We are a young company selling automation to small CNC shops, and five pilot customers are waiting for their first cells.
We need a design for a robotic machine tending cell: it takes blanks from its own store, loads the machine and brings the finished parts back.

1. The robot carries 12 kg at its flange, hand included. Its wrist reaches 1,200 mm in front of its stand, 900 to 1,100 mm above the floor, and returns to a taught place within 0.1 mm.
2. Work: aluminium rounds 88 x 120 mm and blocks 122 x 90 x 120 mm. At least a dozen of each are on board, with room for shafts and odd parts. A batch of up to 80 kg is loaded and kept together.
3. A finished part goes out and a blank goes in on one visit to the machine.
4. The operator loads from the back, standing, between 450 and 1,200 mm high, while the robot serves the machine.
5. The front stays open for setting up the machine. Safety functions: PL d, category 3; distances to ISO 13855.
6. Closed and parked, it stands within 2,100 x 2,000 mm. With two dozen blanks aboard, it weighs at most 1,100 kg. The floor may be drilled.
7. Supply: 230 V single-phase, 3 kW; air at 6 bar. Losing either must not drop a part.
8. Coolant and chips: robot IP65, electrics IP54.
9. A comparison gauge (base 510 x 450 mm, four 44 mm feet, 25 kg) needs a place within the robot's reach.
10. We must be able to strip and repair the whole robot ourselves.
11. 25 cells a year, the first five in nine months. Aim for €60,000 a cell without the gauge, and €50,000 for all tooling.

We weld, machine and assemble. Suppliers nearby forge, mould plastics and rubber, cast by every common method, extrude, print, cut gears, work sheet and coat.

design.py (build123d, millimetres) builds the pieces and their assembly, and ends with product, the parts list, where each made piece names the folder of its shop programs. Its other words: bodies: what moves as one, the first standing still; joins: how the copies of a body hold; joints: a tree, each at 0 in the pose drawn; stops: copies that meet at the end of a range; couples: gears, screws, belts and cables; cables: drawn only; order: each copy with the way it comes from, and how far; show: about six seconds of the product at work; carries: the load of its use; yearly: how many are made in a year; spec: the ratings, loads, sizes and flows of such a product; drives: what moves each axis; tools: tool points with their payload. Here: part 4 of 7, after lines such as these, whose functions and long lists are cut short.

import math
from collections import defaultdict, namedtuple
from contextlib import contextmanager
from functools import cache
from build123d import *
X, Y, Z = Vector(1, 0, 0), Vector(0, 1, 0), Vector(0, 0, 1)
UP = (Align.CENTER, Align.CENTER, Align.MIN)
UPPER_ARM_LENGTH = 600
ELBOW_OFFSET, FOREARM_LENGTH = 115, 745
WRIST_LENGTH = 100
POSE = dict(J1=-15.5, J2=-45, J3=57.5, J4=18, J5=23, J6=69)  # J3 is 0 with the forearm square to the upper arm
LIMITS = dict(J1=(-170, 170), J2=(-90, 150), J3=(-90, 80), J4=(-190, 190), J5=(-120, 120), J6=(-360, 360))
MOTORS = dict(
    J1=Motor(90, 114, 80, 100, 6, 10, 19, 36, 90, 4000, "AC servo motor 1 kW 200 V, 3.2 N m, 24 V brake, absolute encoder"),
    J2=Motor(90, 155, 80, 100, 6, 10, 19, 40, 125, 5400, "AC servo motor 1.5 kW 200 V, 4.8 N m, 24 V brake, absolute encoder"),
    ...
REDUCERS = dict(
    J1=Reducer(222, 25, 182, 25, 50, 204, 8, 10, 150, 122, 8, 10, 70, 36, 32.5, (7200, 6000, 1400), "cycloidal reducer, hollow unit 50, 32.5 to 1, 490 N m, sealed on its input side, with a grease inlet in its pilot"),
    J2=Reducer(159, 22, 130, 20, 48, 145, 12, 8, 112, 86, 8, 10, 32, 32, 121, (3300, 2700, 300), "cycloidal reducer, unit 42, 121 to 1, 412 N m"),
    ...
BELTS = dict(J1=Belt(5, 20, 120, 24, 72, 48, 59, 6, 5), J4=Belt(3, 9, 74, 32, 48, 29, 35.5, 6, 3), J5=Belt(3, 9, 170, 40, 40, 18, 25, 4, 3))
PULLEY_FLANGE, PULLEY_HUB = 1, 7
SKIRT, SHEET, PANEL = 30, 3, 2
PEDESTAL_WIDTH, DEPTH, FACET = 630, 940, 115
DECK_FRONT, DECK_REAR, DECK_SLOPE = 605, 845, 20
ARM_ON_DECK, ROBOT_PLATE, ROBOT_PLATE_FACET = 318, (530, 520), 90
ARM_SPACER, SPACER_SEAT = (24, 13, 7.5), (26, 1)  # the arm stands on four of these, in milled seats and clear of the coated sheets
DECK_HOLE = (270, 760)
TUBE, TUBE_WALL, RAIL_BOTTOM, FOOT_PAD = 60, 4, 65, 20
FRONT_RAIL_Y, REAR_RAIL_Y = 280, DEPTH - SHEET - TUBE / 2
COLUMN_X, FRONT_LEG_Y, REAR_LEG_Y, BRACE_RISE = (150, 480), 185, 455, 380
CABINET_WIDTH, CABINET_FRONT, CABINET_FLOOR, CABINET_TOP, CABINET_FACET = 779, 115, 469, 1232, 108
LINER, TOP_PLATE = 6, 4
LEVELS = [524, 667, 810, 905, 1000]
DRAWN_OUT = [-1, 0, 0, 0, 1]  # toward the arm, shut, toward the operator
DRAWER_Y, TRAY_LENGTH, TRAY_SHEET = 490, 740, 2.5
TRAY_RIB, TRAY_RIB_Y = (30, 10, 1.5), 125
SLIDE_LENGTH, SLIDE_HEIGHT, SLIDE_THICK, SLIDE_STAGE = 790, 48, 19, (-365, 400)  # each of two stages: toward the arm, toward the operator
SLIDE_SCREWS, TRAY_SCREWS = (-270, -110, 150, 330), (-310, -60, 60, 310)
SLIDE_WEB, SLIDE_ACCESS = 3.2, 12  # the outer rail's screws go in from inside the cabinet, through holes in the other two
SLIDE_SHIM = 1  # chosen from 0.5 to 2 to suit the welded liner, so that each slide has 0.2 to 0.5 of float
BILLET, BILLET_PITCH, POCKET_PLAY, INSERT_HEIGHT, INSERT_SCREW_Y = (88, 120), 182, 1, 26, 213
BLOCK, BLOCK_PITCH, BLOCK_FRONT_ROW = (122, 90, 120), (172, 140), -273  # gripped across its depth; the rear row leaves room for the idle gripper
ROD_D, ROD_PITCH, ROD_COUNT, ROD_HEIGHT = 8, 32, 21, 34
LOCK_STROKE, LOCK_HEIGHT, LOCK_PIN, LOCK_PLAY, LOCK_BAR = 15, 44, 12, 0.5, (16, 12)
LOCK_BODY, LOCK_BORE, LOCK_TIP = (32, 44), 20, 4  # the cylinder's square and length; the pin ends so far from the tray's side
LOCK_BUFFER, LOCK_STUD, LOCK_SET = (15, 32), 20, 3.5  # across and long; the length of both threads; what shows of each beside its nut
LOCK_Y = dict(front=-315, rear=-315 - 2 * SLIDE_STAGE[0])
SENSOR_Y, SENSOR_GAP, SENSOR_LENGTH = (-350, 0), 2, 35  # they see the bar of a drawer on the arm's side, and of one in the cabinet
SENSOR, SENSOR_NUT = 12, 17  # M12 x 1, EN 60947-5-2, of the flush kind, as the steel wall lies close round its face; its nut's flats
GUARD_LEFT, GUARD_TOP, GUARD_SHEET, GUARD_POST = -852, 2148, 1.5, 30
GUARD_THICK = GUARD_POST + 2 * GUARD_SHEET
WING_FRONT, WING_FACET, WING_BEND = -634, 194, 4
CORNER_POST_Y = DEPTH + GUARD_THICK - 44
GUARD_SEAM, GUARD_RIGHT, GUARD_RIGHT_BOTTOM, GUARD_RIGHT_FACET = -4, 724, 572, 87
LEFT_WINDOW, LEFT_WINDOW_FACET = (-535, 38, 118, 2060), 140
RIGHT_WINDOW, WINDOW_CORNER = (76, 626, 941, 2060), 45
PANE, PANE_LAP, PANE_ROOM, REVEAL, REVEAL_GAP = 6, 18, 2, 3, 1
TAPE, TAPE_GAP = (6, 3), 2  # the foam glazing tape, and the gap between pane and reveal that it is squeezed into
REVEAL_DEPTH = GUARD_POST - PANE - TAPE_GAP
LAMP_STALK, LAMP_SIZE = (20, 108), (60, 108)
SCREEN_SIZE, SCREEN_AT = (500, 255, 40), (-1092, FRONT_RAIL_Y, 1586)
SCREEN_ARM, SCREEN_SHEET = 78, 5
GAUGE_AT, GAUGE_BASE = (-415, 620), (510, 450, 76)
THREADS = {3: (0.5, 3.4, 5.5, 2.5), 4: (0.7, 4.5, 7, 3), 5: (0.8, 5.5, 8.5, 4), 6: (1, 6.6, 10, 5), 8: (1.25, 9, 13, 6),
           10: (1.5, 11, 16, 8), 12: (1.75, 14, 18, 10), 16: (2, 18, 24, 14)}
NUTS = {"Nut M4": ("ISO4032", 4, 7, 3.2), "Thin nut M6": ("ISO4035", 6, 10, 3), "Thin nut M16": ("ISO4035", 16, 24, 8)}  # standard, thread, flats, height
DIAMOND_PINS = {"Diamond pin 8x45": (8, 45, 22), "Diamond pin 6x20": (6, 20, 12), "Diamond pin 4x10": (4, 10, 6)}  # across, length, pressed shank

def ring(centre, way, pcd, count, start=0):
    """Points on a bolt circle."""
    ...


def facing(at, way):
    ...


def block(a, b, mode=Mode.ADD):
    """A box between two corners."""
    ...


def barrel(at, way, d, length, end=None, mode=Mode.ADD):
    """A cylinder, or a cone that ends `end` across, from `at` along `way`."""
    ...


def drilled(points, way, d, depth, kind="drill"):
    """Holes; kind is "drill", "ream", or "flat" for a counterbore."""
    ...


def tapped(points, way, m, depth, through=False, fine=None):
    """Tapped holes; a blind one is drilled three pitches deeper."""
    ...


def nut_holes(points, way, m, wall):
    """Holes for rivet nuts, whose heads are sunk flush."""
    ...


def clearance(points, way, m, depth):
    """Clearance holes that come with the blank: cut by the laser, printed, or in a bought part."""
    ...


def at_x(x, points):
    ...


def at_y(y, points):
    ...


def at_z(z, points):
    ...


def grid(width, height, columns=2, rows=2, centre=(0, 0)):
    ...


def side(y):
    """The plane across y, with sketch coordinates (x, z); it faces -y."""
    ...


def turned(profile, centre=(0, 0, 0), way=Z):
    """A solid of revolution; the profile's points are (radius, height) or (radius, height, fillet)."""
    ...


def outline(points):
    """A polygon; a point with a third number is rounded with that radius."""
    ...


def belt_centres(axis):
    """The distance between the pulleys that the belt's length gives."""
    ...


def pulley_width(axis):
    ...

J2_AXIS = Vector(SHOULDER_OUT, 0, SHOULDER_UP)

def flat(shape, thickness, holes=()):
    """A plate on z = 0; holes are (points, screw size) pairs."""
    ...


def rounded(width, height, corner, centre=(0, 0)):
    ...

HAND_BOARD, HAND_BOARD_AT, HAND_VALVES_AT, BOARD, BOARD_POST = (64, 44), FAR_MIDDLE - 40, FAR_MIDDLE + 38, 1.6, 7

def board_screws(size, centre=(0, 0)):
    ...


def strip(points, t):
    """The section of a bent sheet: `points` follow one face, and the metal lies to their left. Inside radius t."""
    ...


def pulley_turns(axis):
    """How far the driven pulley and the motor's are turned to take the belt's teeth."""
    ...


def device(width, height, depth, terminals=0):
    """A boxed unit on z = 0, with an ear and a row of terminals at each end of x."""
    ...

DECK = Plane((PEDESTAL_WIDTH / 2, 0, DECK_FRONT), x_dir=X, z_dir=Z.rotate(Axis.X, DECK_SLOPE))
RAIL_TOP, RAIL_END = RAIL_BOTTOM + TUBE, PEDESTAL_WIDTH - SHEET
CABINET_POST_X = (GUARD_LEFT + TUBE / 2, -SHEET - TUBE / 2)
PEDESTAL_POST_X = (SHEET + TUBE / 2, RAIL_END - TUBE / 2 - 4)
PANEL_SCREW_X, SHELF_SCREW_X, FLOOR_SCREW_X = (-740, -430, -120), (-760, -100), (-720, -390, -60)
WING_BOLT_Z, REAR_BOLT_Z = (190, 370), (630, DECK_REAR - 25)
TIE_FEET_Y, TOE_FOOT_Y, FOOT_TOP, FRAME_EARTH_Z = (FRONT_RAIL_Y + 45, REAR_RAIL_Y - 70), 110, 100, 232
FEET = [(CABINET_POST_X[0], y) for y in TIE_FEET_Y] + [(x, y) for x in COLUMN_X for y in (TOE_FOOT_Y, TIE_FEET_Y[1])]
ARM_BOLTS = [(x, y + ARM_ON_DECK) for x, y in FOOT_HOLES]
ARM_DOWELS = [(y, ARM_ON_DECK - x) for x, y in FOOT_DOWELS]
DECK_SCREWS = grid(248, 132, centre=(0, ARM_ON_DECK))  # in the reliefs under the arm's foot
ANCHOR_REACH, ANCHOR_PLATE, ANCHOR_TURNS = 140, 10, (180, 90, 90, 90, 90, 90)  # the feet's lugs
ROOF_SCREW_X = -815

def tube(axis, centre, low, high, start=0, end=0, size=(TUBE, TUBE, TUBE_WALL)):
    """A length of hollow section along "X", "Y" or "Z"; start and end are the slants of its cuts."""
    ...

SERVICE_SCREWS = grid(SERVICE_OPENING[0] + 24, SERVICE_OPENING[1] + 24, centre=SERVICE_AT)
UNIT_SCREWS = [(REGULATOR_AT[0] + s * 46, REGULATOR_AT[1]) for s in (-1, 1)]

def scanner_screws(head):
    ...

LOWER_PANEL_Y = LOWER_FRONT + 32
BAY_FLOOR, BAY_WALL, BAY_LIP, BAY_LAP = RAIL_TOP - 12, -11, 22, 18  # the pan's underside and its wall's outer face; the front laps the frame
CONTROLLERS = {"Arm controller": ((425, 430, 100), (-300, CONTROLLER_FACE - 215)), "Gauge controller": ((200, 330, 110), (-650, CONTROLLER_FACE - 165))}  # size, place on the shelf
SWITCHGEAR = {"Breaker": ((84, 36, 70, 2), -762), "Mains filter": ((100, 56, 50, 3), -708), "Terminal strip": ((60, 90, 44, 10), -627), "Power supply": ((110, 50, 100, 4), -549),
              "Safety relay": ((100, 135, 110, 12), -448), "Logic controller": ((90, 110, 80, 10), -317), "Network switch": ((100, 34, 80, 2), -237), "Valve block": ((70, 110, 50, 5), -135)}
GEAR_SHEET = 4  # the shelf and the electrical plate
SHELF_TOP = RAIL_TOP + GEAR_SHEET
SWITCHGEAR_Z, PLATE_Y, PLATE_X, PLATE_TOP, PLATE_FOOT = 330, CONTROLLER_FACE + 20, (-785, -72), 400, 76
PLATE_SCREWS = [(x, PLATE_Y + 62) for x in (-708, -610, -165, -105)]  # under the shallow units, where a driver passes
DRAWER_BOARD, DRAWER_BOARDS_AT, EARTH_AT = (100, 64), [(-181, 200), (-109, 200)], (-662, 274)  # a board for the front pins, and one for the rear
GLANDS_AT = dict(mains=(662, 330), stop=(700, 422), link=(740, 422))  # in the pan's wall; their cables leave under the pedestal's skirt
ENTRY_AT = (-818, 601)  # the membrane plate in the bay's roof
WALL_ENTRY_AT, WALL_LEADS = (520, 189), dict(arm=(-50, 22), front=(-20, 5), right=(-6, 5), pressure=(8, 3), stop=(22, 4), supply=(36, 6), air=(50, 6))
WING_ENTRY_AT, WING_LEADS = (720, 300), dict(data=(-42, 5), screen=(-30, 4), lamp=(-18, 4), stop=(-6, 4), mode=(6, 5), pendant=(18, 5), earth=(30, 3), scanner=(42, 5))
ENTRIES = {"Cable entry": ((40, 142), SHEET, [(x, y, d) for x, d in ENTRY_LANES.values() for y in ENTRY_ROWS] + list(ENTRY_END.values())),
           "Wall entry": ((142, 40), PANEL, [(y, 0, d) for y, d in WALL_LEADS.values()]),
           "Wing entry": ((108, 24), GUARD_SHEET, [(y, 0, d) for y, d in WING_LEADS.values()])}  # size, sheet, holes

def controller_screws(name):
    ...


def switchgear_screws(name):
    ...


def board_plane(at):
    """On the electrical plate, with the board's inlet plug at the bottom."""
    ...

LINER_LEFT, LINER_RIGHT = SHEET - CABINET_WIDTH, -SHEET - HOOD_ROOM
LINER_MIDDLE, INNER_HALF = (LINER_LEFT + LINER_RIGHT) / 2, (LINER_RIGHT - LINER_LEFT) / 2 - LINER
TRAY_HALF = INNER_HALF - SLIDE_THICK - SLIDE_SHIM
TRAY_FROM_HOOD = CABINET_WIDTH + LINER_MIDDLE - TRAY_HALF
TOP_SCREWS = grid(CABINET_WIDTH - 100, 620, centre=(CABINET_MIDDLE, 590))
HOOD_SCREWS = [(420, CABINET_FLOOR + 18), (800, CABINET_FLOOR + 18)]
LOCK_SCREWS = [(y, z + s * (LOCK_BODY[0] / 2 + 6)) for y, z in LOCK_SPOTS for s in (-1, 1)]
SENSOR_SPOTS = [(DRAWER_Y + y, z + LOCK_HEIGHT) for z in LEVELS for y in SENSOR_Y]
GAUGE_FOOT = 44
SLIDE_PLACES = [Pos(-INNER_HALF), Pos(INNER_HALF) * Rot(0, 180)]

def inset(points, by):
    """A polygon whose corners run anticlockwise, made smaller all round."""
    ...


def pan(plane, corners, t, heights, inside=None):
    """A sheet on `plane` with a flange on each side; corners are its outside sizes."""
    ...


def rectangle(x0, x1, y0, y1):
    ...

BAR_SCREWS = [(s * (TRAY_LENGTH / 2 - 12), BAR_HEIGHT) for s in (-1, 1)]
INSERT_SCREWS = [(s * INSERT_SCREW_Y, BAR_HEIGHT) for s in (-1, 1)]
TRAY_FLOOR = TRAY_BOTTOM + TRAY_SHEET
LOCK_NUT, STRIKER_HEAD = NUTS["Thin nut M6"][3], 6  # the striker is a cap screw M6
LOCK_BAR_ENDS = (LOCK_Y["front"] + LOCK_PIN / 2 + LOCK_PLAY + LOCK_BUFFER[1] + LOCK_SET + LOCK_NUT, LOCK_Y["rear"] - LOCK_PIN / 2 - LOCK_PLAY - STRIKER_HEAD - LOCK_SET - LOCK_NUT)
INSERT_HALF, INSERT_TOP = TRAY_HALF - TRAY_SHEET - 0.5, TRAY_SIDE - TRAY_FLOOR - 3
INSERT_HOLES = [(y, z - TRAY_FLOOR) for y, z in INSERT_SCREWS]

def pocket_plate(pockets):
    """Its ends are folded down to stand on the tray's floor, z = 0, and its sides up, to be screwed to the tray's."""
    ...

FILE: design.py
def make_round_pocket_plate():
    with BuildSketch() as pockets:
        with GridLocations(BILLET_PITCH, BILLET_PITCH, 4, 4):
            Circle((BILLET[0] + POCKET_PLAY) / 2)
            with PolarLocations(BILLET[0] / 2, 2):  # reliefs for the fingers
                Circle(16)
    return pocket_plate(pockets.sketch)


BLOCK_SPOTS = grid(3 * BLOCK_PITCH[0], 3 * BLOCK_PITCH[1], 4, 4, (0, BLOCK_FRONT_ROW + 1.5 * BLOCK_PITCH[1]))


def make_square_pocket_plate():
    with BuildSketch() as pockets:
        with Locations(*BLOCK_SPOTS):
            RectangleRounded(BLOCK[0] + POCKET_PLAY, BLOCK[1] + POCKET_PLAY, 1)
    return pocket_plate(pockets.sketch)


ROD_SPOTS = [((k - (ROD_COUNT - 1) / 2) * ROD_PITCH, ROD_HEIGHT) for k in range(ROD_COUNT)]


def grid_rail(bottom, top, screws=()):
    """Drawn lying, with y = 0 on the tray's floor; it carries the rods of a grid for shafts and odd parts."""
    with BuildPart() as rail:
        add(flat(rounded(TRAY_LENGTH - 60, top - bottom, 3, (0, (bottom + top) / 2)), SHEET, [(screws, 6)] if screws else ()))
        for x, y in ROD_SPOTS:
            barrel((x, y, 0), Z, ROD_D + 0.2, SHEET, mode=Mode.SUBTRACT)
    return rail.part


def make_grid_rail():
    return grid_rail(0, ROD_HEIGHT + 9)


def make_grid_side():
    return grid_rail(ROD_HEIGHT - 9, INSERT_TOP, INSERT_HOLES)


def make_grid_rod():
    with BuildPart() as rod:
        barrel((-INSERT_HALF, 0, 0), X, ROD_D, 2 * INSERT_HALF)
    return rod.part


def make_billet():
    with BuildPart() as billet:
        Cylinder(BILLET[0] / 2, BILLET[1], align=UP)
    return billet.part


def make_block():
    with BuildPart() as blank:
        Box(*BLOCK, align=UP)
    return blank.part


def make_lock_cylinder():
    """Sits on z = 0; its pin points down."""
    with BuildPart() as cylinder:
        add(device(LOCK_BODY[0], *LOCK_BODY))
        barrel((0, 0, 0), Z, LOCK_PIN + 0.1, 12, mode=Mode.SUBTRACT)
        barrel((0, 0, 12), Z, LOCK_BORE + 0.1, LOCK_STROKE + 8, mode=Mode.SUBTRACT)
    return cylinder.part


def make_lock_pin():
    tip, r = LOCK_TIP - TRAY_FROM_HOOD, LOCK_PIN / 2
    return turned([(0, tip), (r - 1, tip), (r, tip + 1), (r, 12), (LOCK_BORE / 2, 12), (LOCK_BORE / 2, 20), (0, 20)])


SENSOR_REACH = TRAY_FROM_HOOD - LOCK_BAR[0] - SENSOR_GAP


def make_drawer_sensor():
    """Screwed into the wall; it looks at the lock bar, above the heads of the tray's screws."""
    with BuildPart() as sensor:
        barrel((0, 0, -SENSOR_REACH), Z, SENSOR, SENSOR_LENGTH)
        with BuildSketch():
            RegularPolygon(SENSOR_NUT / 2, 6, major_radius=False)
        extrude(amount=4)
    return sensor.part


# ================================================================ guards
# A guard is a folded pan with posts welded in and a flat back skin. Its plane is the face toward the arm; z runs into it.
WING = Plane((GUARD_LEFT, 0, 0), x_dir=-Y, z_dir=-X)
REAR = Plane((0, DEPTH, 0), x_dir=-X, z_dir=Y)
WING_REAR = DEPTH + GUARD_THICK
CORNER_BOLT_Z, LAMP_Y, STOP_AT = (1330, 1700, 2040), DEPTH + 10, (DEPTH - 25, 1090)
SPACER_Z, SPACER_D = 1200, 25  # two spacers tie the wing to the top of the cabinet
WING_RAIL, WING_RAIL_ENDS, WING_RAIL_SCREWS = 60, (-425, 830), (-380, -180, 20, 660)  # over and under the window
WING_RAIL_Z = (SKIRT + 8 + WING_RAIL / 2, GUARD_TOP - 8 - WING_RAIL / 2)
HATCH, HATCH_AT = (110, 560), (DRAWER_Y, (LEVELS[0] + LEVELS[-1]) / 2 + LOCK_HEIGHT)  # the way to the sensors and the locks' leads
HATCH_SCREWS = grid(HATCH[0] + 28, HATCH[1] - 40, centre=HATCH_AT)
# On the wing's outer face: the mains isolator, and the mode switch with the teach pendant in its holder. Each has its size and its place
WING_BOXES = {"Isolator": ((90, 120, 70), (700, 1130)), "Mode switch": ((68, 90, 56), (825, 930)), "Pendant holder": ((130, 90, 68), (660, 720))}
BOX_SCREWS = [(y + s * (size[0] / 2 + 6), z) for size, (y, z) in WING_BOXES.values() for s in (-1, 1)]
PENDANT, PENDANT_GRIP, PENDANT_SOCKET = (195, 150, 60), (120, 140), 14  # its head and its grip, and the length of its plug under the mode switch
ISOLATOR_AT, MAINS_HOLE = WING_BOXES["Isolator"][1], 40  # its two cables come straight through the wing
SKIN_LEADS = dict(screen=(FRONT_RAIL_Y + 110, SCREEN_AT[2]), stop=(STOP_AT[0] - 70, STOP_AT[1]), mode=WING_BOXES["Mode switch"][1], scanner=(860, 240))
WING_EARTH_AT = (CORNER_POST_Y, 120)  # one screw bonds the skin and the welded pan; its seat is masked
REAR_STOP_AT = (675, STOP_AT[1])  # behind the right guard's free edge, from where the whole wedge beside the pedestal is seen


def seen_from_behind(points):
    return [(-p[0], *p[1:]) for p in points][::-1]


def left_window(grow=0):
    (front, rear, low, high), cut = LEFT_WINDOW, LEFT_WINDOW_FACET
    corners = inset(seen_from_behind([(front + cut, low), (rear, low), (rear, high), (front + cut, high), (front, high - cut), (front, low + cut)]), -grow)
    return [(*p, (WINDOW_CORNER if abs(p[0] + rear + grow) < 1 else 20) + grow) for p in corners]


def right_window(grow=0):
    return [(*p, WINDOW_CORNER + grow) for p in inset(seen_from_behind(rectangle(*RIGHT_WINDOW)), -grow)]


Post = namedtuple("Post", "at low high width screws")  # place across the guard, its ends, its width, heights of the skin's screws
POSTS = {"Wing front post": Post(-592, 260, 1920, GUARD_POST, range(310, 1871, 260)),
         "Wing middle post": Post(FRONT_RAIL_Y, WING_RAIL_Z[0] + WING_RAIL / 2, WING_RAIL_Z[1] - WING_RAIL / 2, 80, (560, 1000, 1400, 1800)),
         "Wing corner post": Post(CORNER_POST_Y, 36, 2100, 80, (80, 700, 1500, 1900)),
         "Middle guard post": Post(GUARD_LEFT + GUARD_SHEET + GUARD_POST / 2, 1244, 2142, GUARD_POST, (1280, 1600, 1850, 2100)),
         "Right inner post": Post(PEDESTAL_POST_X[0], 580, 2142, GUARD_POST, range(720, 2071, 270)),
         "Right outer post": Post(680, 680, 2142, GUARD_POST, range(720, 2071, 270))}
POST_WALL, SKIN_Z = 2.5, GUARD_SHEET + GUARD_POST

SEAM_POST_X = GUARD_SEAM - GUARD_SHEET - GUARD_POST / 2
# A post or rail with screws runs close along each edge of a pane, so that the skin holds it against a blow from the arm's side
PANE_FRAME = PANE_LAP + PANE_ROOM + GUARD_POST / 2
WINDOW_POST_Y, RIGHT_RAIL_Z, RIGHT_RAIL_SCREWS = LEFT_WINDOW[1] + PANE_FRAME, (RIGHT_WINDOW[2] - PANE_FRAME, RIGHT_WINDOW[3] + PANE_FRAME), (170, 350, 530)
SCREEN_SCREWS = [(FRONT_RAIL_Y, SCREEN_AT[2] + s * 40) for s in (-1, 1)]
STOP_SCREWS, REAR_STOP_SCREWS = ([(across, z + s * 40) for s in (-1, 1)] for across, z in (STOP_AT, REAR_STOP_AT))
WING_SCANNER_SCREWS = [(p.Y, p.Z) for p in scanner_screws("wing")]
Guard = namedtuple("Guard", "corners window bolts screws")
WING_BOLTS = [(y, z) for y in (FRONT_RAIL_Y, REAR_RAIL_Y) for z in (*WING_BOLT_Z, SPACER_Z)]
CORNER_BOLTS = [(DEPTH + GUARD_THICK / 2, z) for z in CORNER_BOLT_Z]
GAP_BOLTS = [(DEPTH + GUARD_THICK / 2, z) for z in (620, 1160)]
REAR_BOLTS = [(PEDESTAL_POST_X[0], z) for z in REAR_BOLT_Z] + [(PEDESTAL_POST_X[1], REAR_BOLT_Z[1])]


def skin_screws(*names):
    return [(POSTS[name].at, z) for name in names for z in POSTS[name].screws]


GUARDS = dict(
    wing=Guard([(WING_FRONT + WING_FACET, SKIRT), (WING_REAR, SKIRT), (WING_REAR, GUARD_TOP), (WING_FRONT + WING_FACET, GUARD_TOP), (WING_FRONT, GUARD_TOP - WING_FACET), (WING_FRONT, SKIRT + WING_FACET)],
               left_window, WING_BOLTS + CORNER_BOLTS + GAP_BOLTS, skin_screws("Wing front post", "Wing middle post", "Wing corner post")
               + [(WINDOW_POST_Y, z) for z in POSTS["Wing front post"].screws] + [(y, z) for y in WING_RAIL_SCREWS for z in WING_RAIL_Z]),
    middle=Guard(rectangle(GUARD_LEFT, GUARD_SEAM, CABINET_TOP + TOP_PLATE, GUARD_TOP), None, [], skin_screws("Middle guard post") + [(SEAM_POST_X, z) for z in POSTS["Middle guard post"].screws]),
    right=Guard([(GUARD_SEAM, GUARD_RIGHT_BOTTOM), (GUARD_RIGHT - GUARD_RIGHT_FACET, GUARD_RIGHT_BOTTOM), (GUARD_RIGHT, GUARD_RIGHT_BOTTOM + GUARD_RIGHT_FACET), (GUARD_RIGHT, GUARD_TOP), (GUARD_SEAM, GUARD_TOP)],
                right_window, REAR_BOLTS, skin_screws("Right inner post", "Right outer post") + [(x, z) for x in RIGHT_RAIL_SCREWS for z in RIGHT_RAIL_Z]))


def guard_pan(name, inside=None):
    guard = GUARDS[name]
    pan(Plane.XY, seen_from_behind(guard.corners), GUARD_SHEET, [GUARD_THICK] * len(guard.corners), inside)
    if guard.window:
        extrude(outline(guard.window()), GUARD_SHEET, dir=Z, mode=Mode.SUBTRACT)
        clearance(at_z(GUARD_SHEET, seen_from_behind(guard.bolts)), Z, 8, GUARD_SHEET)


def hatch_opening():
    return rounded(*HATCH, 10, (-HATCH_AT[0], HATCH_AT[1]))


def make_wing_pan():
    with BuildPart() as wing:
        guard_pan("wing", WING_BEND)
        extrude(hatch_opening(), GUARD_SHEET, dir=Z, mode=Mode.SUBTRACT)
        extrude(rounded(*ENTRIES["Wing entry"][0], 6, (-WING_ENTRY_AT[0], WING_ENTRY_AT[1])), GUARD_SHEET, dir=Z, mode=Mode.SUBTRACT)
        barrel((-ISOLATOR_AT[0], ISOLATOR_AT[1], 0), Z, MAINS_HOLE, GUARD_SHEET, mode=Mode.SUBTRACT)
        barrel((-LAMP_Y, GUARD_TOP, GUARD_THICK / 2 + 1), -Y, 12.5, GUARD_SHEET, mode=Mode.SUBTRACT)
    return wing.part


def make_middle_pan():
    with BuildPart() as middle:
        guard_pan("middle")
        clearance([(-GUARD_LEFT, z, GUARD_THICK / 2) for z in CORNER_BOLT_Z], X, 8, GUARD_SHEET)
    return middle.part


def make_right_pan():
    with BuildPart() as right:
        guard_pan("right")
    return right.part


def back_skin(name, more=()):
    guard = GUARDS[name]
    with BuildSketch() as shape:
        add(outline(inset(seen_from_behind(guard.corners), GUARD_SHEET + 0.5)))
        if guard.window:
            add(outline(guard.window()), mode=Mode.SUBTRACT)
    return flat(shape.sketch, GUARD_SHEET, [(seen_from_behind(points), m) for points, m in [(guard.screws, 5), (guard.bolts, 16), *more] if points])  # the bolts' heads pass


def make_wing_skin():
    with BuildPart() as skin:
        add(back_skin("wing", [(SCREEN_SCREWS + WING_SCANNER_SCREWS, 5), (STOP_SCREWS + [WING_EARTH_AT], 4)]))
        extrude(hatch_opening(), GUARD_SHEET, dir=Z, mode=Mode.SUBTRACT)
        for y, z in SKIN_LEADS.values():
            barrel((-y, z, 0), Z, 20, GUARD_SHEET, mode=Mode.SUBTRACT)
        barrel((-ISOLATOR_AT[0], ISOLATOR_AT[1], 0), Z, MAINS_HOLE, GUARD_SHEET, mode=Mode.SUBTRACT)
        nut_holes(at_z(GUARD_SHEET, seen_from_behind(HATCH_SCREWS)), Z, 5, GUARD_SHEET)
        nut_holes(at_z(GUARD_SHEET, seen_from_behind(BOX_SCREWS)), Z, 4, GUARD_SHEET)
    return skin.part


def make_lock_hatch():
    return flat(rounded(HATCH[0] + 48, HATCH[1] + 20, 8, (-HATCH_AT[0], HATCH_AT[1])), GUARD_SHEET, [(seen_from_behind(HATCH_SCREWS), 5)])


def make_middle_skin():
    return back_skin("middle")


def make_right_skin():
    return back_skin("right", [(REAR_STOP_SCREWS, 4)])


def on_back(points):
    return at_z(SKIN_Z, seen_from_behind(points))


def bolt_holes(points, m):
    """A bolt clamps the near wall only: its head passes through the far one."""
    drilled(on_back(points), Z, THREADS[m][1], GUARD_POST)
    drilled(on_back(points), Z, 2 * m + 1, POST_WALL)


def guard_post(name):
    """In the guard's own coordinates."""
    post = POSTS[name]
    tube("Y", (-post.at, 0, GUARD_THICK / 2), post.low, post.high, size=(GUARD_POST, post.width, POST_WALL))
    nut_holes(on_back(skin_screws(name)), Z, 5, POST_WALL)


def make_wing_front_post():
    with BuildPart() as post:
        guard_post("Wing front post")
    return post.part


def make_wing_middle_post():
    with BuildPart() as post:
        guard_post("Wing middle post")
        bolt_holes(WING_BOLTS[:3], 8)
        nut_holes(on_back(SCREEN_SCREWS), Z, 5, POST_WALL)
    return post.part


def make_wing_corner_post():
    with BuildPart() as post:
        guard_post("Wing corner post")
        bolt_holes(WING_BOLTS[3:], 8)
        bolt_holes(CORNER_BOLTS + GAP_BOLTS, 6)
        nut_holes(on_back(STOP_SCREWS + [WING_EARTH_AT]), Z, 4, POST_WALL)
        nut_holes(on_back(WING_SCANNER_SCREWS), Z, 5, POST_WALL)
    return post.part


def make_wing_rail():
    with BuildPart() as rail:
        tube("X", (0, 0, GUARD_THICK / 2), -WING_RAIL_ENDS[1], -WING_RAIL_ENDS[0], size=(WING_RAIL, GUARD_POST, POST_WALL))
        nut_holes(on_back([(y, 0) for y in WING_RAIL_SCREWS]), Z, 5, POST_WALL)
    return rail.part


def make_guard_spacer():
    with BuildPart() as spacer:
        barrel((GUARD_LEFT, 0, 0), X, SPACER_D, -GUARD_LEFT - CABINET_WIDTH)
        tapped([(GUARD_LEFT, 0, 0)], -X, 8, 20)
    return spacer.part


def make_middle_guard_post():
    with BuildPart() as post:
        guard_post("Middle guard post")
        nut_holes([(-GUARD_LEFT - GUARD_SHEET, z, GUARD_THICK / 2) for z in CORNER_BOLT_Z], X, 6, POST_WALL)
    return post.part


def make_right_inner_post():
    with BuildPart() as post:
        guard_post("Right inner post")
        bolt_holes(REAR_BOLTS[:2], 8)
    return post.part


def make_right_outer_post():
    with BuildPart() as post:
        guard_post("Right outer post")
        nut_holes(on_back(REAR_STOP_SCREWS), Z, 4, POST_WALL)
    return post.part


def right_rail(z):
    tube("X", (0, z, GUARD_THICK / 2), GUARD_POST / 2 - POSTS["Right outer post"].at, -GUARD_POST / 2 - POSTS["Right inner post"].at, size=(GUARD_POST, GUARD_POST, POST_WALL))


def make_right_cross_rail():
    with BuildPart() as rail:
        right_rail(REAR_BOLT_Z[1])
        bolt_holes(REAR_BOLTS[2:], 8)
    return rail.part


def make_right_window_rail():
    with BuildPart() as rail:
        right_rail(0)
        nut_holes(on_back([(x, 0) for x in RIGHT_RAIL_SCREWS]), Z, 5, POST_WALL)
    return rail.part


def make_gap_cover():
    """Shuts the gap between the wing and the cabinet toward the operator; the rear locks lie behind it"""
    with BuildPart() as cover:
        with BuildSketch(Plane.XY.offset(CABINET_FLOOR)):
            add(strip([(GUARD_LEFT, WING_REAR - 3), (GUARD_LEFT, DEPTH), (-CABINET_WIDTH - 1, DEPTH)], PANEL))
        extrude(amount=CABINET_TOP + TOP_PLATE - 1 - CABINET_FLOOR, dir=Z)
        nut_holes(at_x(GUARD_LEFT, GAP_BOLTS), -X, 6, PANEL)
    return cover.part


def reveal(window):
    """A flat bar bent round the window, which the pane's tape lies on; its ends meet in the middle of the first side."""
    a, b = (Vector(*p[:2]) for p in window()[:2])
    with BuildPart() as hoop:
        with BuildSketch():
            add(outline(window(REVEAL)))
            add(outline(window()), mode=Mode.SUBTRACT)
            with Locations((a + b) / 2):
                Rectangle(REVEAL_GAP, 4 * REVEAL, rotation=math.degrees(math.atan2(b.Y - a.Y, b.X - a.X)), mode=Mode.SUBTRACT)
        extrude(amount=REVEAL_DEPTH, dir=Z)
    return hoop.part


def make_wing_reveal():
    return reveal(left_window)


def make_right_reveal():
    return reveal(right_window)


def make_wing_pane():
    return flat(outline(left_window(PANE_LAP)), PANE)


def make_right_pane():
    return flat(outline(right_window(PANE_LAP)), PANE)


def glazing_tape(window):
    """Stuck round the pane's face, z = 0, and drawn unsqueezed; it shears as the pane grows."""
    with BuildPart() as tape:
        with BuildSketch():
            add(outline(window(TAPE[0])))
            add(outline(window()), mode=Mode.SUBTRACT)
        extrude(amount=TAPE[1], dir=-Z)
    return tape.part


def make_wing_glazing_tape():
    return glazing_tape(left_window)


def make_right_glazing_tape():
    return glazing_tape(right_window)


VESA = grid(100, 100, centre=SCREEN_AT[1:])  # VESA 100


def make_screen_bracket():
    wall, (face, y, z) = GUARD_LEFT - GUARD_THICK, SCREEN_AT
    with BuildPart() as bracket:
        with BuildSketch(Plane.XY.offset(z - 62)):
            add(strip([(wall, y - 36), (wall, y + SCREEN_ARM), (face, y + SCREEN_ARM), (face, y - 62)], SCREEN_SHEET))
        extrude(amount=124, dir=Z)
        clearance(at_x(wall, SCREEN_SCREWS), X, 5, SCREEN_SHEET)
        clearance(at_x(face, VESA), -X, 4, SCREEN_SHEET)
    return bracket.part


def make_screen():
    """Its back lies on z = 0."""
    width, height, depth = SCREEN_SIZE
    with BuildPart() as screen:
        extrude(rounded(width, height, 6), depth, dir=Z)
        block((20 - width / 2, 15 - height / 2, depth - 1), (width / 2 - 20, height / 2 - 15, depth), Mode.SUBTRACT)
        for x, y in grid(100, 100):
            barrel((x, y, 0), Z, 4, 10, mode=Mode.SUBTRACT)
    return screen.part


def wing_box(name, grommet):
    """Its back lies on z = 0, and is let in over the grommet that its leads come through."""
    with BuildPart() as box:
        add(device(*WING_BOXES[name][0]))
        barrel((0, 0, 0), Z, grommet + 8, 12, mode=Mode.SUBTRACT)
    return box.part


def make_isolator():
    depth = WING_BOXES["Isolator"][0][2]
    with BuildPart() as isolator:
        add(wing_box("Isolator", MAINS_HOLE))
        barrel((0, 0, depth), Z, 60, 8)
        block((-6, -26, depth), (6, 26, depth + 28))
    return isolator.part


def make_mode_switch():
    _, height, depth = WING_BOXES["Mode switch"][0]
    with BuildPart() as switch:
        add(wing_box("Mode switch", 20))
        barrel((0, 0, depth), Z, 28, 12)
        block((-1.2, -9, depth), (1.2, 9, depth + 32))  # key
        barrel((0, -height / 2, depth / 2), -Y, 24, PENDANT_SOCKET)
    return switch.part


PENDANT_SEAT = 4 - WING_BOXES["Pendant holder"][0][1] / 2  # the holder's floor


def make_pendant_holder():
    width, height, depth = WING_BOXES["Pendant holder"][0]
    with BuildPart() as holder:
        add(device(width, height, depth))
        block((-PENDANT_GRIP[0] / 2 - 1, PENDANT_SEAT, 3), (PENDANT_GRIP[0] / 2 + 1, height, PENDANT[2] + 5), Mode.SUBTRACT)
    return holder.part


def make_teach_pendant():
    """Stands on y = 0, with its back on z = 0."""
    (width, height, depth), (grip, length) = PENDANT, PENDANT_GRIP
    with BuildPart() as pendant:
        extrude(rounded(grip, length + 20, 10, (0, length / 2 + 10)), depth, dir=Z)
        extrude(rounded(width, height, 16, (0, length + height / 2)), depth, dir=Z)
        block((-70, length + 20, depth - 1), (50, length + height - 30, depth), Mode.SUBTRACT)  # display
        barrel((74, length + height - 26, depth), Z, 28, 16)  # stop button
    return pendant.part


def make_stop_station():
    with BuildPart() as station:
        add(device(68, 68, 52))
        barrel((-22, 22, 52), Z, 14, 4)  # reset button
    return station.part


def make_stop_button():
    return turned([(0, 0), (14, 0), (14, 18), (20, 20), (20, 30, 4), (0, 33)])


def make_lamp_stalk():
    (d, height), r = LAMP_STALK, LAMP_SIZE[0] / 2
    return turned([(3, -12), (6, -12), (6, 0), (16, 0), (16, 5), (d / 2, 7), (d / 2, height - 6), (r - 6, height), (r - 4, height + 18), (0, height + 18), (0, height), (3, height)])


def make_lamp_lens():
    r, height = LAMP_SIZE[0] / 2, LAMP_SIZE[1] - 24
    return turned([(0, 0), (r, 0, 2), (r, height, 2), (0, height)])


def make_lamp_cap():
    return turned([(0, 0), (LAMP_SIZE[0] / 2 - 4, 0), (LAMP_SIZE[0] / 2 - 5, 7, 3), (0, 8)])


# ================================================================ gauge: a bought unit; z = 0 is the top plate
GAUGE_FEET, GAUGE_DECK = 18, 18 + GAUGE_BASE[2]
GAUGE_ANCHORS = [(-205, -185), (205, -185), (215, 180), (-215, 180)]
GAUGE_NODES = [(-238, -140, 562), (238, -140, 562), (15, 262, 562)]
GAUGE_STRUTS = [(0, 0), (0, 3), (1, 1), (1, 2), (2, 2), (2, 3)]  # node, anchor
GAUGE_PLATFORM = Vector(40, 0, 430)
GAUGE_KNOBS = [(-322, -148, 720), (248, -220, 714), (22, 240, 878)]
GAUGE_ARMS = [((12, -138, 640), (6, -290, 566)), ((104, 92, 640), (186, 178, 718)), ((-128, 44, 640), (-228, 96, 714))]  # hinge, cap
GAUGE_NOTCH, GAUGE_PIVOT_CAP = (84, 612), (20, -126, 661)  # the notch's width, and the height of its floor


def rod(a, b, d, mode=Mode.ADD):
    barrel(a, (Vector(b) - Vector(a)).normalized(), d, (Vector(b) - Vector(a)).length, mode=mode)


def paddle(hinge, cap, start, end, width, thick):
    run = (Vector(cap) - Vector(hinge)).normalized()
    with BuildSketch(Plane(Vector(cap) + run * start, x_dir=run.cross(Z), z_dir=run)) as section:
        SlotOverall(width, thick)
    extrude(section.sketch, end - start, dir=run)


@cache
def make_gauge_frame():
    width, depth, _ = GAUGE_BASE
    plan = [(-275, -150), (-215, -200), (215, -200), (275, -150), (70, 280), (-40, 280)]
    with BuildPart() as head:
        with BuildSketch(Plane.XY.offset(550)):
            add(outline([(*p, 22) for p in plan]))
            add(outline([(*p, 14) for p in inset(plan, 26)]), mode=Mode.SUBTRACT)
        extrude(amount=108, dir=Z)
        with BuildSketch(side(0)):
            add(outline([(-285, 560), (-190, 550), (-90, 585), (90, 585), (190, 550), (285, 560), (275, 596), (120, 656), (-120, 656), (-275, 596)]))
        extrude(amount=300, both=True, mode=Mode.INTERSECT)
        for hinge, cap in GAUGE_ARMS:  # each arm swings in a notch between two covers
            out = Vector(cap[0] - hinge[0], cap[1] - hinge[1]).normalized()
            with BuildSketch(Plane((*hinge[:2], GAUGE_NOTCH[1]), x_dir=out, z_dir=Z)):
                Rectangle(240, GAUGE_NOTCH[0])
            extrude(amount=60, mode=Mode.SUBTRACT)
    with BuildPart() as frame:
        with BuildSketch(Plane.XY.offset(GAUGE_FEET)):
            RectangleRounded(width, depth, 36)
        extrude(amount=GAUGE_BASE[2], taper=4)
        chamfer(frame.edges().group_by(Axis.Z)[-1], 5)
        for x, y in grid(width - 100, depth):  # seams of the corner caps
            block((x - 1, y - 8, GAUGE_FEET), (x + 1, y + 8, GAUGE_DECK), Mode.SUBTRACT)
        block((-170, -depth / 2 - 1, GAUGE_DECK - 16), (170, 150, GAUGE_DECK), Mode.SUBTRACT)
        block((-152, -172, GAUGE_DECK - 16), (152, 132, GAUGE_DECK - 2))  # fixture plate
        block((-150, -depth / 2 - 8, GAUGE_FEET), (-85, -depth / 2 + 20, GAUGE_FEET + 18))  # key pad
        for x, y in GAUGE_ANCHORS:
            add(turned([(0, -TOP_PLATE), (GAUGE_FOOT / 2, -TOP_PLATE), (GAUGE_FOOT / 2, 1), (15, GAUGE_FEET + 1), (0, GAUGE_FEET + 1)], (x, y, 0)))
        add(head.part)
        for x, y, z in GAUGE_NODES:
            barrel((x, y, z - 22), Z, 50, 52, 62)
        for node, anchor in GAUGE_STRUTS:
            foot = Vector(*GAUGE_ANCHORS[anchor], GAUGE_DECK - 12)
            lean = (foot - Vector(GAUGE_NODES[node])).normalized()
            rod(Vector(GAUGE_NODES[node]) + Vector(lean.X, lean.Y) * 26, foot + Vector(-lean.X, -lean.Y) * 34, 19)
        for hinge, cap in GAUGE_ARMS:
            paddle(hinge, cap, -(Vector(cap) - Vector(hinge)).length - 34, -14, 72, 32)
            across = (Vector(cap) - Vector(hinge)).cross(Z).normalized() * 26
            reach = Vector(cap[0], cap[1]).normalized() * 34
            for s in (-1, 1):  # links that keep the platform level
                rod(Vector(cap) + (Vector(hinge) - Vector(cap)).normalized() * 34 + across * s, GAUGE_PLATFORM + reach + across * s * 0.8, 6)
        barrel(GAUGE_PLATFORM - Z * 9, Z, 96, 16)
        barrel(GAUGE_PLATFORM, -Z, 25, 70)  # probe
        barrel(GAUGE_PLATFORM, -Z, 5, 125)
        block((-165, 148, 230), (165, 178, 252))  # stylus rack
        for s in (-1, 1):
            barrel((s * 120, 163, GAUGE_DECK - 1), Z, 12, 232 - GAUGE_DECK)
    return frame.part


def make_gauge_struts():
    with BuildPart() as struts:
        for knob in GAUGE_KNOBS:
            run = (Vector(knob) - GAUGE_PLATFORM).normalized()
            rod(GAUGE_PLATFORM + run * 8, Vector(knob) - run * 26, 13)
        add(make_gauge_frame(), mode=Mode.SUBTRACT)
    return struts.part


def make_gauge_caps():
    with BuildPart() as caps:
        for knob in GAUGE_KNOBS:
            add(turned([(0, -26), (10, -26), (11, -12), (19, -8), (19, 6, 6), (9, 16, 4), (0, 16)], knob, (Vector(knob) - GAUGE_PLATFORM).normalized()))
        for hinge, cap in GAUGE_ARMS:
            paddle(hinge, cap, -13.9, 0, 76, 36)
        barrel(GAUGE_PIVOT_CAP, Z.rotate(Axis.X, 26), 24, 8, 20)
        for turn in (-15, 110, 230):
            add(turned([(0, 0), (13, 0), (13, 14, 5), (0, 14)], GAUGE_PLATFORM + X.rotate(Axis.Z, turn) * 48.1 - Z * 4, X.rotate(Axis.Z, turn)))
        add(make_gauge_frame(), mode=Mode.SUBTRACT)
    return caps.part


# ================================================================ layout
# Placing a piece gives it its name, its body and its step in the order of assembly.
# The screws of the arm, the tool and the slides go in with thread locker, which also seals those that break into a closed room;
# the motors' flanges and the ducts' faces get a film of sealant. Neither stands among the joins
PLACES, BODIES, SCREWS = defaultdict(list), defaultdict(list), {}
JOINS, JOINTS, STOPS, COUPLES, DRIVES, ORDER = [], [], [], [], [], []
BENCHES = [ORDER]


def listed(vector):
    return [round(v, 4) for v in vector]


class Mount:
    """A body, and the coordinates that pieces are placed in."""

    def __init__(self, body, location=Location()):
        self.body, self.location = body, location

    def at(self, place, body=None):
        return Mount(body or self.body, self.location * (place.location if isinstance(place, Plane) else place))

    def point(self, p=(0, 0, 0)):
        return (self.location * Pos(Vector(p))).position

    def way(self, v):
        return self.point(v) - self.point()

    def place(self, piece, *places):
        first = len(PLACES[piece])
        PLACES[piece] += [self.at(place).location for place in places or [Pos()]]
        names = [f"{piece}-{k + 1}" for k in range(first, len(PLACES[piece]))]
        BODIES[self.body] += names
        return names

    def step(self, names, way=None, travel=None):
        """`way` is the side that they come from, or a list of moves from their place outward."""
        if isinstance(way, list):
            BENCHES[-1].append({"put": names, "path": [listed(self.way(move)) for move in way]})
        else:
            BENCHES[-1].append({"put": names, "from": listed(self.way(way)), "travel": travel} if way else {"put": names})
        return names

    def fit(self, piece, way=None, travel=None, *places):
        return self.step(self.place(piece, *places), way, travel)

    def screw(self, kind, m, length, points, way, *then):
        piece = f"{kind} screw M{m}x{length}"
        SCREWS[piece] = (kind, m, length)
        return self.fit(piece, [way * (length + 2), *then] if then else way, max(length + 2, 8 + 8 * (kind == "Set")), *[facing(p, way) for p in points])

    def rivet_nuts(self, m, points, way, wall):
        """`wall` is the copy that they are set in."""
        join("crimp", self.fit(f"Rivet nut M{m}", way, 15, *[facing(p, way) for p in points]), wall)

    @contextmanager
    def group(self, name, way, travel=None):
        """What is built aside, and then comes as one."""
        BENCHES.append([])
        yield
        ORDER.append({"group": name, "steps": BENCHES.pop()})
        self.step(["@" + name], way, travel)

    def joint(self, name, kind, moves, axis, **more):
        JOINTS.append(dict(name=name, type=kind, on=self.body, moves=moves, at=listed(self.point()), axis=listed(self.way(axis)), **more))


def join(how, names, *others):
    JOINS.extend([name, other, how] for name in names for group in others for other in group)


def add_fitting(panel, name, nut, at, sheet):
    """Through a sheet whose outer face is z = 0."""
    panel.fit(name, Z, 70, Pos(*at))
    panel.fit(nut, -Z, 30, Pos(*at, -sheet) * Rot(180))


world = Mount("frame")
deck = world.at(DECK)

# ---------------------------------------------------------------- frame
RAIL_YS = (FRONT_RAIL_Y, REAR_RAIL_Y)
front_rail, rear_rail = world.fit("Base rail", None, None, Pos(0, FRONT_RAIL_Y)), world.fit("Base rail", Y, 50, Pos(0, REAR_RAIL_Y))
ties = world.fit("Cross tie", Z, 70, *[Pos(x) for x in (CABINET_POST_X[0], *COLUMN_X)])
toes = world.fit("Toe", Z, 70, *[Pos(x) for x in COLUMN_X])
join("weld", ties, front_rail, rear_rail)
join("weld", toes, front_rail)
top_rails, left_posts, right_posts = [], [], []
for y, base_rail in zip(RAIL_YS, (front_rail, rear_rail)):
    posts = world.fit("Cabinet post", Z, 50, *[Pos(x, y) for x in CABINET_POST_X])
    top_rails += world.fit("Top rail", Z, 50, Pos(0, y))
    left_posts += posts[:1]
    right_posts += posts[1:]
    join("weld", posts, base_rail, top_rails[-1:])
join("weld", world.fit("Bay pan", Z, 400), front_rail, rear_rail, ties[:1], right_posts)
join("weld", world.fit("Bay front", -Y, 30, side(FRONT_RAIL_Y - TUBE / 2)), front_rail, top_rails[:1], left_posts[:1])
pedestal_posts = world.fit("Pedestal post", Z, 50, *[Pos(x, REAR_RAIL_Y) for x in PEDESTAL_POST_X])
join("weld", pedestal_posts, rear_rail)
for post, bolts in zip(pedestal_posts, (REAR_BOLTS[:2], REAR_BOLTS[2:])):  # before the shell covers them
    world.rivet_nuts(8, at_y(DEPTH - SHEET, bolts), Y, [post])
legs = []
for x, toe, tie in zip(COLUMN_X, toes, ties[1:]):
    front_leg, rear_leg = world.fit("Front leg", Z, 50, Pos(x)), world.fit("Rear leg", Z, 50, Pos(x))
    join("weld", front_leg, [toe])
    join("weld", rear_leg, [tie])
    join("weld", world.fit("Brace", Z + Y, 50, Pos(x, REAR_LEG_Y + TUBE / 2 + BRACE_RISE, RAIL_TOP) * Rot(45)), rear_leg, [tie])
    legs += front_leg + rear_leg
join("weld", legs, deck.fit("Mounting plate", Z, 50, Pos(0, 0, -SHEET)))
for pad, member in zip(world.fit("Foot pad", -Z, 30, *[Pos(x, y, RAIL_BOTTOM - FOOT_PAD) for x, y in FEET]), [ties[0], ties[0], toes[0], ties[1], toes[1], ties[2]]):
    join("weld", [pad], [member])
shell = world.fit("Pedestal shell", Z, 900)
join("weld", shell, toes, pedestal_posts)
for y, rail, post in zip(RAIL_YS, top_rails, left_posts):
    world.rivet_nuts(8, [(x, y, CABINET_FLOOR) for x in FLOOR_SCREW_X], Z, [rail])
    world.rivet_nuts(8, [(GUARD_LEFT, y, z) for z in WING_BOLT_Z], -X, [post])
world.rivet_nuts(4, at_y(DEPTH, SERVICE_SCREWS + UNIT_SCREWS), Y, shell)
world.rivet_nuts(5, scanner_screws("right"), Y, shell)
for k, (x, y) in enumerate(FEET):
    with world.group(f"foot {k + 1}", -Z, 70):
        world.fit("Levelling foot", None, None, Pos(x, y) * Rot(0, 0, ANCHOR_TURNS[k]))
        world.fit("Thin nut M16", Z, 70, Pos(x, y, RAIL_BOTTOM - FOOT_PAD - NUTS["Thin nut M16"][3]))

# ---------------------------------------------------------------- controls
bay_wall = world.at(Plane.YZ.offset(BAY_WALL))
bay_wall.fit("Wall entry", Z, 20, Pos(*WALL_ENTRY_AT))
for at in GLANDS_AT.values():
    add_fitting(bay_wall, "Cable gland", "Panel nut M20", at, PANEL)
shelf = world.at(Pos(0, 0, RAIL_TOP))
shelf.fit("Shelf", Y, 800)
shelf.screw("Button", 4, 8, [(x, y, GEAR_SHEET) for x in SHELF_SCREW_X for y in RAIL_YS], Z)
FRAME_EARTH = Vector(CABINET_POST_X[0], FRONT_RAIL_Y + TUBE / 2, FRAME_EARTH_Z)
world.fit("Earth tag", Y, 20, facing(FRAME_EARTH, Y))
world.screw("Button", 4, 6, [FRAME_EARTH + Y], Y)
for unit, (_, (x, y)) in CONTROLLERS.items():
    shelf.fit(unit, Z, 400, Pos(x, y, GEAR_SHEET) * Rot(0, 0, 90))
    shelf.screw("Button", 4, 8, at_z(GEAR_SHEET + 3, controller_screws(unit)), Z)
with world.group("switchgear", [Z * 4, Y * 220]):
    world.fit("Electrical plate")
    for unit, (_, x) in SWITCHGEAR.items():
        world.fit(unit, Y, 30, Plane((x, PLATE_Y, SWITCHGEAR_Z), x_dir=Z, z_dir=Y))
        world.screw("Button", 4, 8, at_y(PLATE_Y + 3, switchgear_screws(unit)), Y)
    for at in DRAWER_BOARDS_AT:
        board = world.at(board_plane(at))
        board.fit("Board post", Z, 20, *[Pos(x, y) for x, y in board_screws(DRAWER_BOARD)])
        board.fit("Drawer board", Z, 20, Pos(0, 0, BOARD_POST))
        board.screw("Cap", 3, 12, at_z(BOARD_POST + BOARD, board_screws(DRAWER_BOARD)), Z)
    world.fit("Earth tag", Y, 20, facing((EARTH_AT[0], PLATE_Y, EARTH_AT[1]), Y))
    world.screw("Button", 4, 6, at_y(PLATE_Y + 1, [EARTH_AT]), Y)
world.screw("Button", 4, 8, at_z(SHELF_TOP + GEAR_SHEET, PLATE_SCREWS), Z)

# ---------------------------------------------------------------- cabinet and drawers
with world.group("liner", Z, 900):
    lower_panel = world.fit("Lower panel")
    world.rivet_nuts(5, [(x, LOWER_PANEL_Y, CABINET_FLOOR) for x in FLOOR_SCREW_X], Z, lower_panel)
    world.rivet_nuts(5, scanner_screws("front"), -Y, lower_panel)
    with world.group("liner weldment", Z, 50):
        floor = world.fit("Cabinet floor")
        walls = world.fit("Left wall", Z, 50) + world.fit("Right wall", Z, 50)
        join("weld", walls, floor, world.fit("Cabinet ceiling", Z, 50))
    world.screw("Countersunk", 5, 16, [(x, LOWER_PANEL_Y, CABINET_FLOOR + LINER) for x in FLOOR_SCREW_X], Z)
world.screw("Countersunk", 8, 20, [(x, y, CABINET_FLOOR + LINER) for x in FLOOR_SCREW_X for y in RAIL_YS], Z)


def load_tray(tray, level, way_out):
    """The lower two hold billets in pockets, the others a grid of rods; four screws keep each insert where the arm was taught."""
    floor, lift = tray.at(Pos(0, 0, TRAY_FLOOR)), [Z * 70, way_out * SLIDE_LENGTH]
    if level < 2:
        floor.fit(("Round pocket plate", "Square pocket plate")[level], lift)
    else:
        with floor.group(f"grid {level - 1}", lift):
            rods = floor.fit("Grid rod", None, None, *[Pos(0, y, z) for y, z in ROD_SPOTS])
            for piece, s in (("Grid rail", 0), ("Grid side", -1), ("Grid side", 1)):
                join("weld", floor.fit(piece, X * (s or 1), INSERT_HALF + 10, Plane.YZ.offset(s * (INSERT_HALF - SHEET / 2) - SHEET / 2)), rods)
    for s in (-1, 1):
        tray.screw("Button", 6, 16, at_x(s * (INSERT_HALF - (PANEL if level < 2 else SHEET)), INSERT_SCREWS), -X * s, *lift)
    if level < 2:
        work, spots = [("Billet", grid(3 * BILLET_PITCH, 3 * BILLET_PITCH, 4, 4)), ("Block", BLOCK_SPOTS)][level]
        join("rests", floor.fit(work, lift, None, *[Pos(x, y) for x, y in spots]), [f"Tray-{level + 1}"])


def pin_back(level, end):
    return LOCK_STROKE * (DRAWN_OUT[level] > 0 and end == "rear")


def build_drawer(level):
    """The arm or the operator moves it by a pull bar. Its slides come off from inside, with the hood in place."""
    name, out, n = f"drawer {level + 1}", DRAWN_OUT[level], level + 1
    stage, way_out = (SLIDE_STAGE[0], 0, SLIDE_STAGE[1])[out + 1], Y * (out or -1)
    fixed = world.at(Pos(LINER_MIDDLE, DRAWER_Y, LEVELS[level]))
    carriers = fixed.at(Pos(0, stage), name + " carriers")
    tray = carriers.at(Pos(0, stage), name)
    outer, middle, inner = fixed.place("Slide outer", *SLIDE_PLACES), carriers.place("Slide carriers"), tray.place("Slide inner", *SLIDE_PLACES)
    fixed.step(outer + middle + inner, way_out, SLIDE_LENGTH + 60)
    for s in (-1, 1):
        fixed.screw("Countersunk", 5, 8, [(s * (INNER_HALF - SLIDE_WEB), y, 0) for y in SLIDE_SCREWS], -X * s, -X * s * SLIDE_THICK)
    with tray.group(f"tray {n}", way_out, SLIDE_LENGTH + 60):
        pan_copy = tray.fit("Tray")
        bar = tray.at(Pos(-TRAY_HALF - LOCK_BAR[0] / 2, 0, LOCK_HEIGHT))
        join("weld", pan_copy, tray.fit("Tray rib", -Z, 20, Pos(0, -TRAY_RIB_Y), Pos(0, TRAY_RIB_Y)), bar.fit("Lock bar", -X, 20))
        front, rear = (bar.at(facing(Y * y, Y * s)) for y, s in zip(LOCK_BAR_ENDS, (-1, 1)))
        for end in (front, rear):
            end.fit("Thin nut M6", Z, 10)
        front.fit("Lock buffer", Z, LOCK_STUD + 2, Pos(0, 0, LOCK_NUT + LOCK_SET))
        rear.screw("Cap", 6, LOCK_STUD, [Z * (LOCK_NUT + LOCK_SET)], Z)
        for s in (-1, 1):
            tray.rivet_nuts(6, at_x(s * (TRAY_HALF - TRAY_SHEET), INSERT_SCREWS), -X * s, pan_copy)
        tray.fit("Pull bar", Z, 30, *[Pos(0, y, z) for y, z in BAR_SCREWS])
        for s in (-1, 1):
            tray.screw("Button", 6, 12, at_x(s * TRAY_HALF, BAR_SCREWS), X * s)
    tray.fit("Slide shim", way_out, TRAY_LENGTH, *[Plane.YZ.offset(x) for x in (-TRAY_HALF - SLIDE_SHIM, TRAY_HALF)])
    for s in (-1, 1):
        tray.screw("Button", 5, 8, at_x(s * (TRAY_HALF - TRAY_SHEET), [(y, 0) for y in TRAY_SCREWS]), -X * s, Z * 70, way_out * SLIDE_LENGTH)
    load_tray(tray, level, way_out)
    ends, free = [end - stage for end in SLIDE_STAGE], {f"lock {n} {end}": LOCK_STROKE for end in LOCK_Y if not pin_back(level, end)}
    for mount, moved, pair in ((fixed, carriers, outer[:1] + middle), (carriers, tray, middle + inner[:1])):
        mount.joint(moved.body, "slide", moved.body, Y, range=ends, after=free)
        STOPS.extend({"joint": moved.body, "at": end, "between": pair} for end in ends)


for level in range(len(LEVELS)):
    build_drawer(level)
with world.group("hood", Z, 800):
    join("weld", world.fit("Hood"), world.fit("Guard spacer", -X, 20, *[Pos(0, y, SPACER_Z) for y in RAIL_YS]))
world.screw("Button", 5, 8, at_x(-CABINET_WIDTH, HOOD_SCREWS), -X)
world.fit("Hood shim", -Z, 40, *[Plane(at, x_dir=Y, z_dir=X) for at in at_x(LINER_RIGHT, HOOD_SCREWS)])
world.screw("Button", 5, 12, at_x(0, HOOD_SCREWS), X)
world.fit("Top plate", Z, 20, Pos(0, 0, CABINET_TOP))
world.screw("Countersunk", 5, 12, at_z(CABINET_TOP + TOP_PLATE, TOP_SCREWS), Z)
world.fit("Bay roof", -X, 80, Pos(0, 0, CABINET_FLOOR))
world.screw("Button", 4, 8, [(ROOF_SCREW_X, y, CABINET_FLOOR + SHEET) for y in RAIL_YS], Z)
world.fit("Cable entry", Z, 20, Pos(*ENTRY_AT, CABINET_FLOOR + SHEET))
for level, z in enumerate(LEVELS):
    for end, y in LOCK_Y.items():
        lock = world.at(Plane((-CABINET_WIDTH, DRAWER_Y + y, z + LOCK_HEIGHT), x_dir=Z, z_dir=-X))
        name, back = f"lock {level + 1} {end}", pin_back(level, end)
        pair = lock.step(lock.place("Lock cylinder") + lock.at(Pos(0, 0, back), name).place("Lock pin"), Z, 45)
        lock.joint(name, "slide", name, Z, range=[-back, LOCK_STROKE - back])
        STOPS.extend({"joint": name, "at": at, "between": pair} for at in (-back, LOCK_STROKE - back))
        DRIVES.append({"joint": name, "by": pair, "rated": 90, "peak": 90, "speed": 100})  # 6 bar on 201 mm2, less the spring
world.screw("Button", 4, 10, at_x(-CABINET_WIDTH - 3, LOCK_SCREWS), -X)
world.fit("Drawer sensor", -X, 35, *[facing(p, -X) for p in at_x(-CABINET_WIDTH, SENSOR_SPOTS)])
world.fit("Deck", Z, 100)
world.fit("Deck grommet", Z, 20, Pos(*DECK_HOLE, DECK_REAR))
deck.fit("Robot plate", Z, 20)
deck.screw("Button", 6, 16, at_z(SHEET, DECK_SCREWS), Z)
deck.fit("Arm spacer", Z, 20, *[Pos(x, y, -SHEET - SPACER_SEAT[1]) for x, y in ARM_BOLTS])
for pin, (x, y) in zip(("Dowel 8x45", "Diamond pin 8x45"), ARM_DOWELS):
    join("press", deck.fit(pin, Z, 40, Pos(x, y, -SHEET - DIAMOND_PINS["Diamond pin 8x45"][2])), ["Mounting plate-1"])

# ---------------------------------------------------------------- arm
base = deck.at(Pos(0, ARM_ON_DECK, ARM_SPACER[2] - SPACER_SEAT[1] - SHEET) * Rot(0, 0, -90))
shoulder = base.at(Rot(0, 0, POSE["J1"]), "shoulder")
upper_arm = shoulder.at(Pos(J2_AXIS) * Rot(0, POSE["J2"]), "upper arm")
elbow = upper_arm.at(Pos(0, 0, UPPER_ARM_LENGTH) * Rot(0, POSE["J3"]), "elbow")
forearm = elbow.at(Pos(FOREARM_LENGTH, 0, ELBOW_OFFSET) * Rot(POSE["J4"]), "forearm")
wrist = forearm.at(Rot(0, POSE["J5"]), "wrist")
hand = wrist.at(Pos(WRIST_LENGTH) * Rot(POSE["J6"]), "hand")
LINKS = [base, shoulder, upper_arm, elbow, forearm, wrist, hand]
# At its top speed J5 turns its motor and its wave generator at 6,400 rpm; 0.48 N m through 80 to 1 at 72% give its 27.
RATINGS = dict(J1=(250, 860, 270), J2=(412, 1029, 253), J3=(218, 500, 290), J4=(39, 98, 487), J5=(27, 56, 480), J6=(11, 34, 780))  # rated and peak N m, degrees a second
for axis, before, after, way in zip(POSE, LINKS, LINKS[1:], (Z, Y, Y, X, Y, X)):
    Mount(before.body, after.location).joint(axis, "hinge", after.body, way, range=[end - POSE[axis] for end in LIMITS[axis]])
    DRIVES.append(dict(zip(("rated", "peak", "speed"), RATINGS[axis]), joint=axis, by=[f"{axis} motor-1", f"{axis} motor rotor-1"], brake=True))


def belt_plane(axis, seat, motor):
    """Midway across the belt, on the driven pulley, with x toward the motor."""
    offset = motor.point() - seat.point()
    return Mount(seat.body, Plane(seat.point((0, 0, -REDUCERS[axis].tail - pulley_width(axis) / 2)), x_dir=offset - seat.way(Z) * offset.dot(seat.way(Z)), z_dir=seat.way(Z)).location)


def input_shaft(axis, seat, motor):
    return belt_plane(axis, seat, motor).at(Rot(0, 0, pulley_turns(axis)[0]) * Pos(0, 0, REDUCERS[axis].tail + pulley_width(axis) / 2), f"{axis} input")


def motor_wheel(axis, seat, motor):
    flip = 0 if motor.way(Z).dot(seat.way(Z)) > 0 else 180
    return belt_plane(axis, seat, motor).at(Pos(belt_centres(axis)) * Rot(0, 0, pulley_turns(axis)[1]) * Rot(flip), f"{axis} rotor")


def add_reducer(axis, seat, output, motor, travel):
    """The unit with its O-ring. A hollow one has its input shaft in it; that of the others comes on the motor."""
    r, body = REDUCERS[axis], f"{axis} input" if axis in BELTS else f"{axis} rotor"
    with seat.group(f"{axis} reducer", Z, travel):
        parts = seat.place(f"{axis} reducer") + output.place(f"{axis} reducer output")
        seat.step(parts + (input_shaft(axis, seat, motor).place(f"{axis} reducer input") if axis in BELTS else []))
        seat.fit(f"O-ring {r.body - 3}x2", -Z, r.tail, Pos(0, 0, -r.depth / 2))
        if axis in ("J4", "J5"):
            add_driven_pulley(axis, seat, motor, 12)
    seat.joint(body, "hinge", body, Z)
    COUPLES.append({"follows": body, "drive": axis, "ratio": -r.ratio, "between": [f"{axis} reducer input-1", parts[1]], "unit": True})


def add_driven_pulley(axis, seat, motor, length):
    b, pulley = BELTS[axis], input_shaft(axis, seat, motor).at(Pos(0, 0, -REDUCERS[axis].tail - pulley_width(axis)))
    pulley.fit(f"{axis} driven pulley", -Z, 100)
    pulley.screw("Cap", b.m, length, ring((0, 0, b.m), Z, b.pcd, b.n), -Z)


def bolt_motor(axis, motor, length):
    m = MOTORS[axis]
    motor.screw("Cap", m.m, length, ring((0, 0, -m.flange), Z, m.pcd, 4, 45), -Z)


def add_direct_motor(axis, seat, motor, length):
    """A key and a set screw hold the reducer's input on its shaft."""
    rotor, shaft = motor.at(Pos(), f"{axis} rotor"), seat.at(Pos(), f"{axis} rotor")
    with motor.group(f"{axis} motor", -Z, 140):
        motor.step(motor.place(f"{axis} motor") + rotor.place(f"{axis} motor rotor"))
        shaft.fit(f"{axis} reducer input", Z, 45)
        shaft.screw("Set", 4, 4, [(0, MOTORS[axis].shaft / 2 + 4, 6 - REDUCERS[axis].tail)], Y)
    bolt_motor(axis, motor, length)


def add_belt_motor(axis, seat, motor, plate, place, length):
    """The motor on its plate; a key and a set screw hold the pulley."""
    wheel = motor_wheel(axis, seat, motor)
    motor.step(motor.place(f"{axis} motor") + wheel.at(Pos(0, 0, -(wheel.point() - motor.point()).length)).place(f"{axis} motor rotor"))
    motor.joint(wheel.body, "hinge", wheel.body, Z)
    motor.step(place.place(plate), Z, 45)
    bolt_motor(axis, motor, length)
    pulley = wheel.at(Pos(0, 0, -pulley_width(axis) / 2))
    pulley.fit(f"{axis} motor pulley", Z, 40)
    pulley.screw("Set", 4, 4, [(0, MOTORS[axis].shaft / 2 + 4, -PULLEY_HUB / 2)], Y)


def add_belt(axis, motor, seat):
    belt = belt_plane(axis, seat, motor).place(f"{axis} belt")
    BENCHES[-1].append({"put": belt, "in_place": "wound"})  # an endless belt: it is looped over the pulleys, and the motor is then slid back to tighten it
    COUPLES.append({"follows": f"{axis} rotor", "drive": f"{axis} input", "between": [f"{axis} motor pulley-1", f"{axis} driven pulley-1"], "belt": belt[0]})
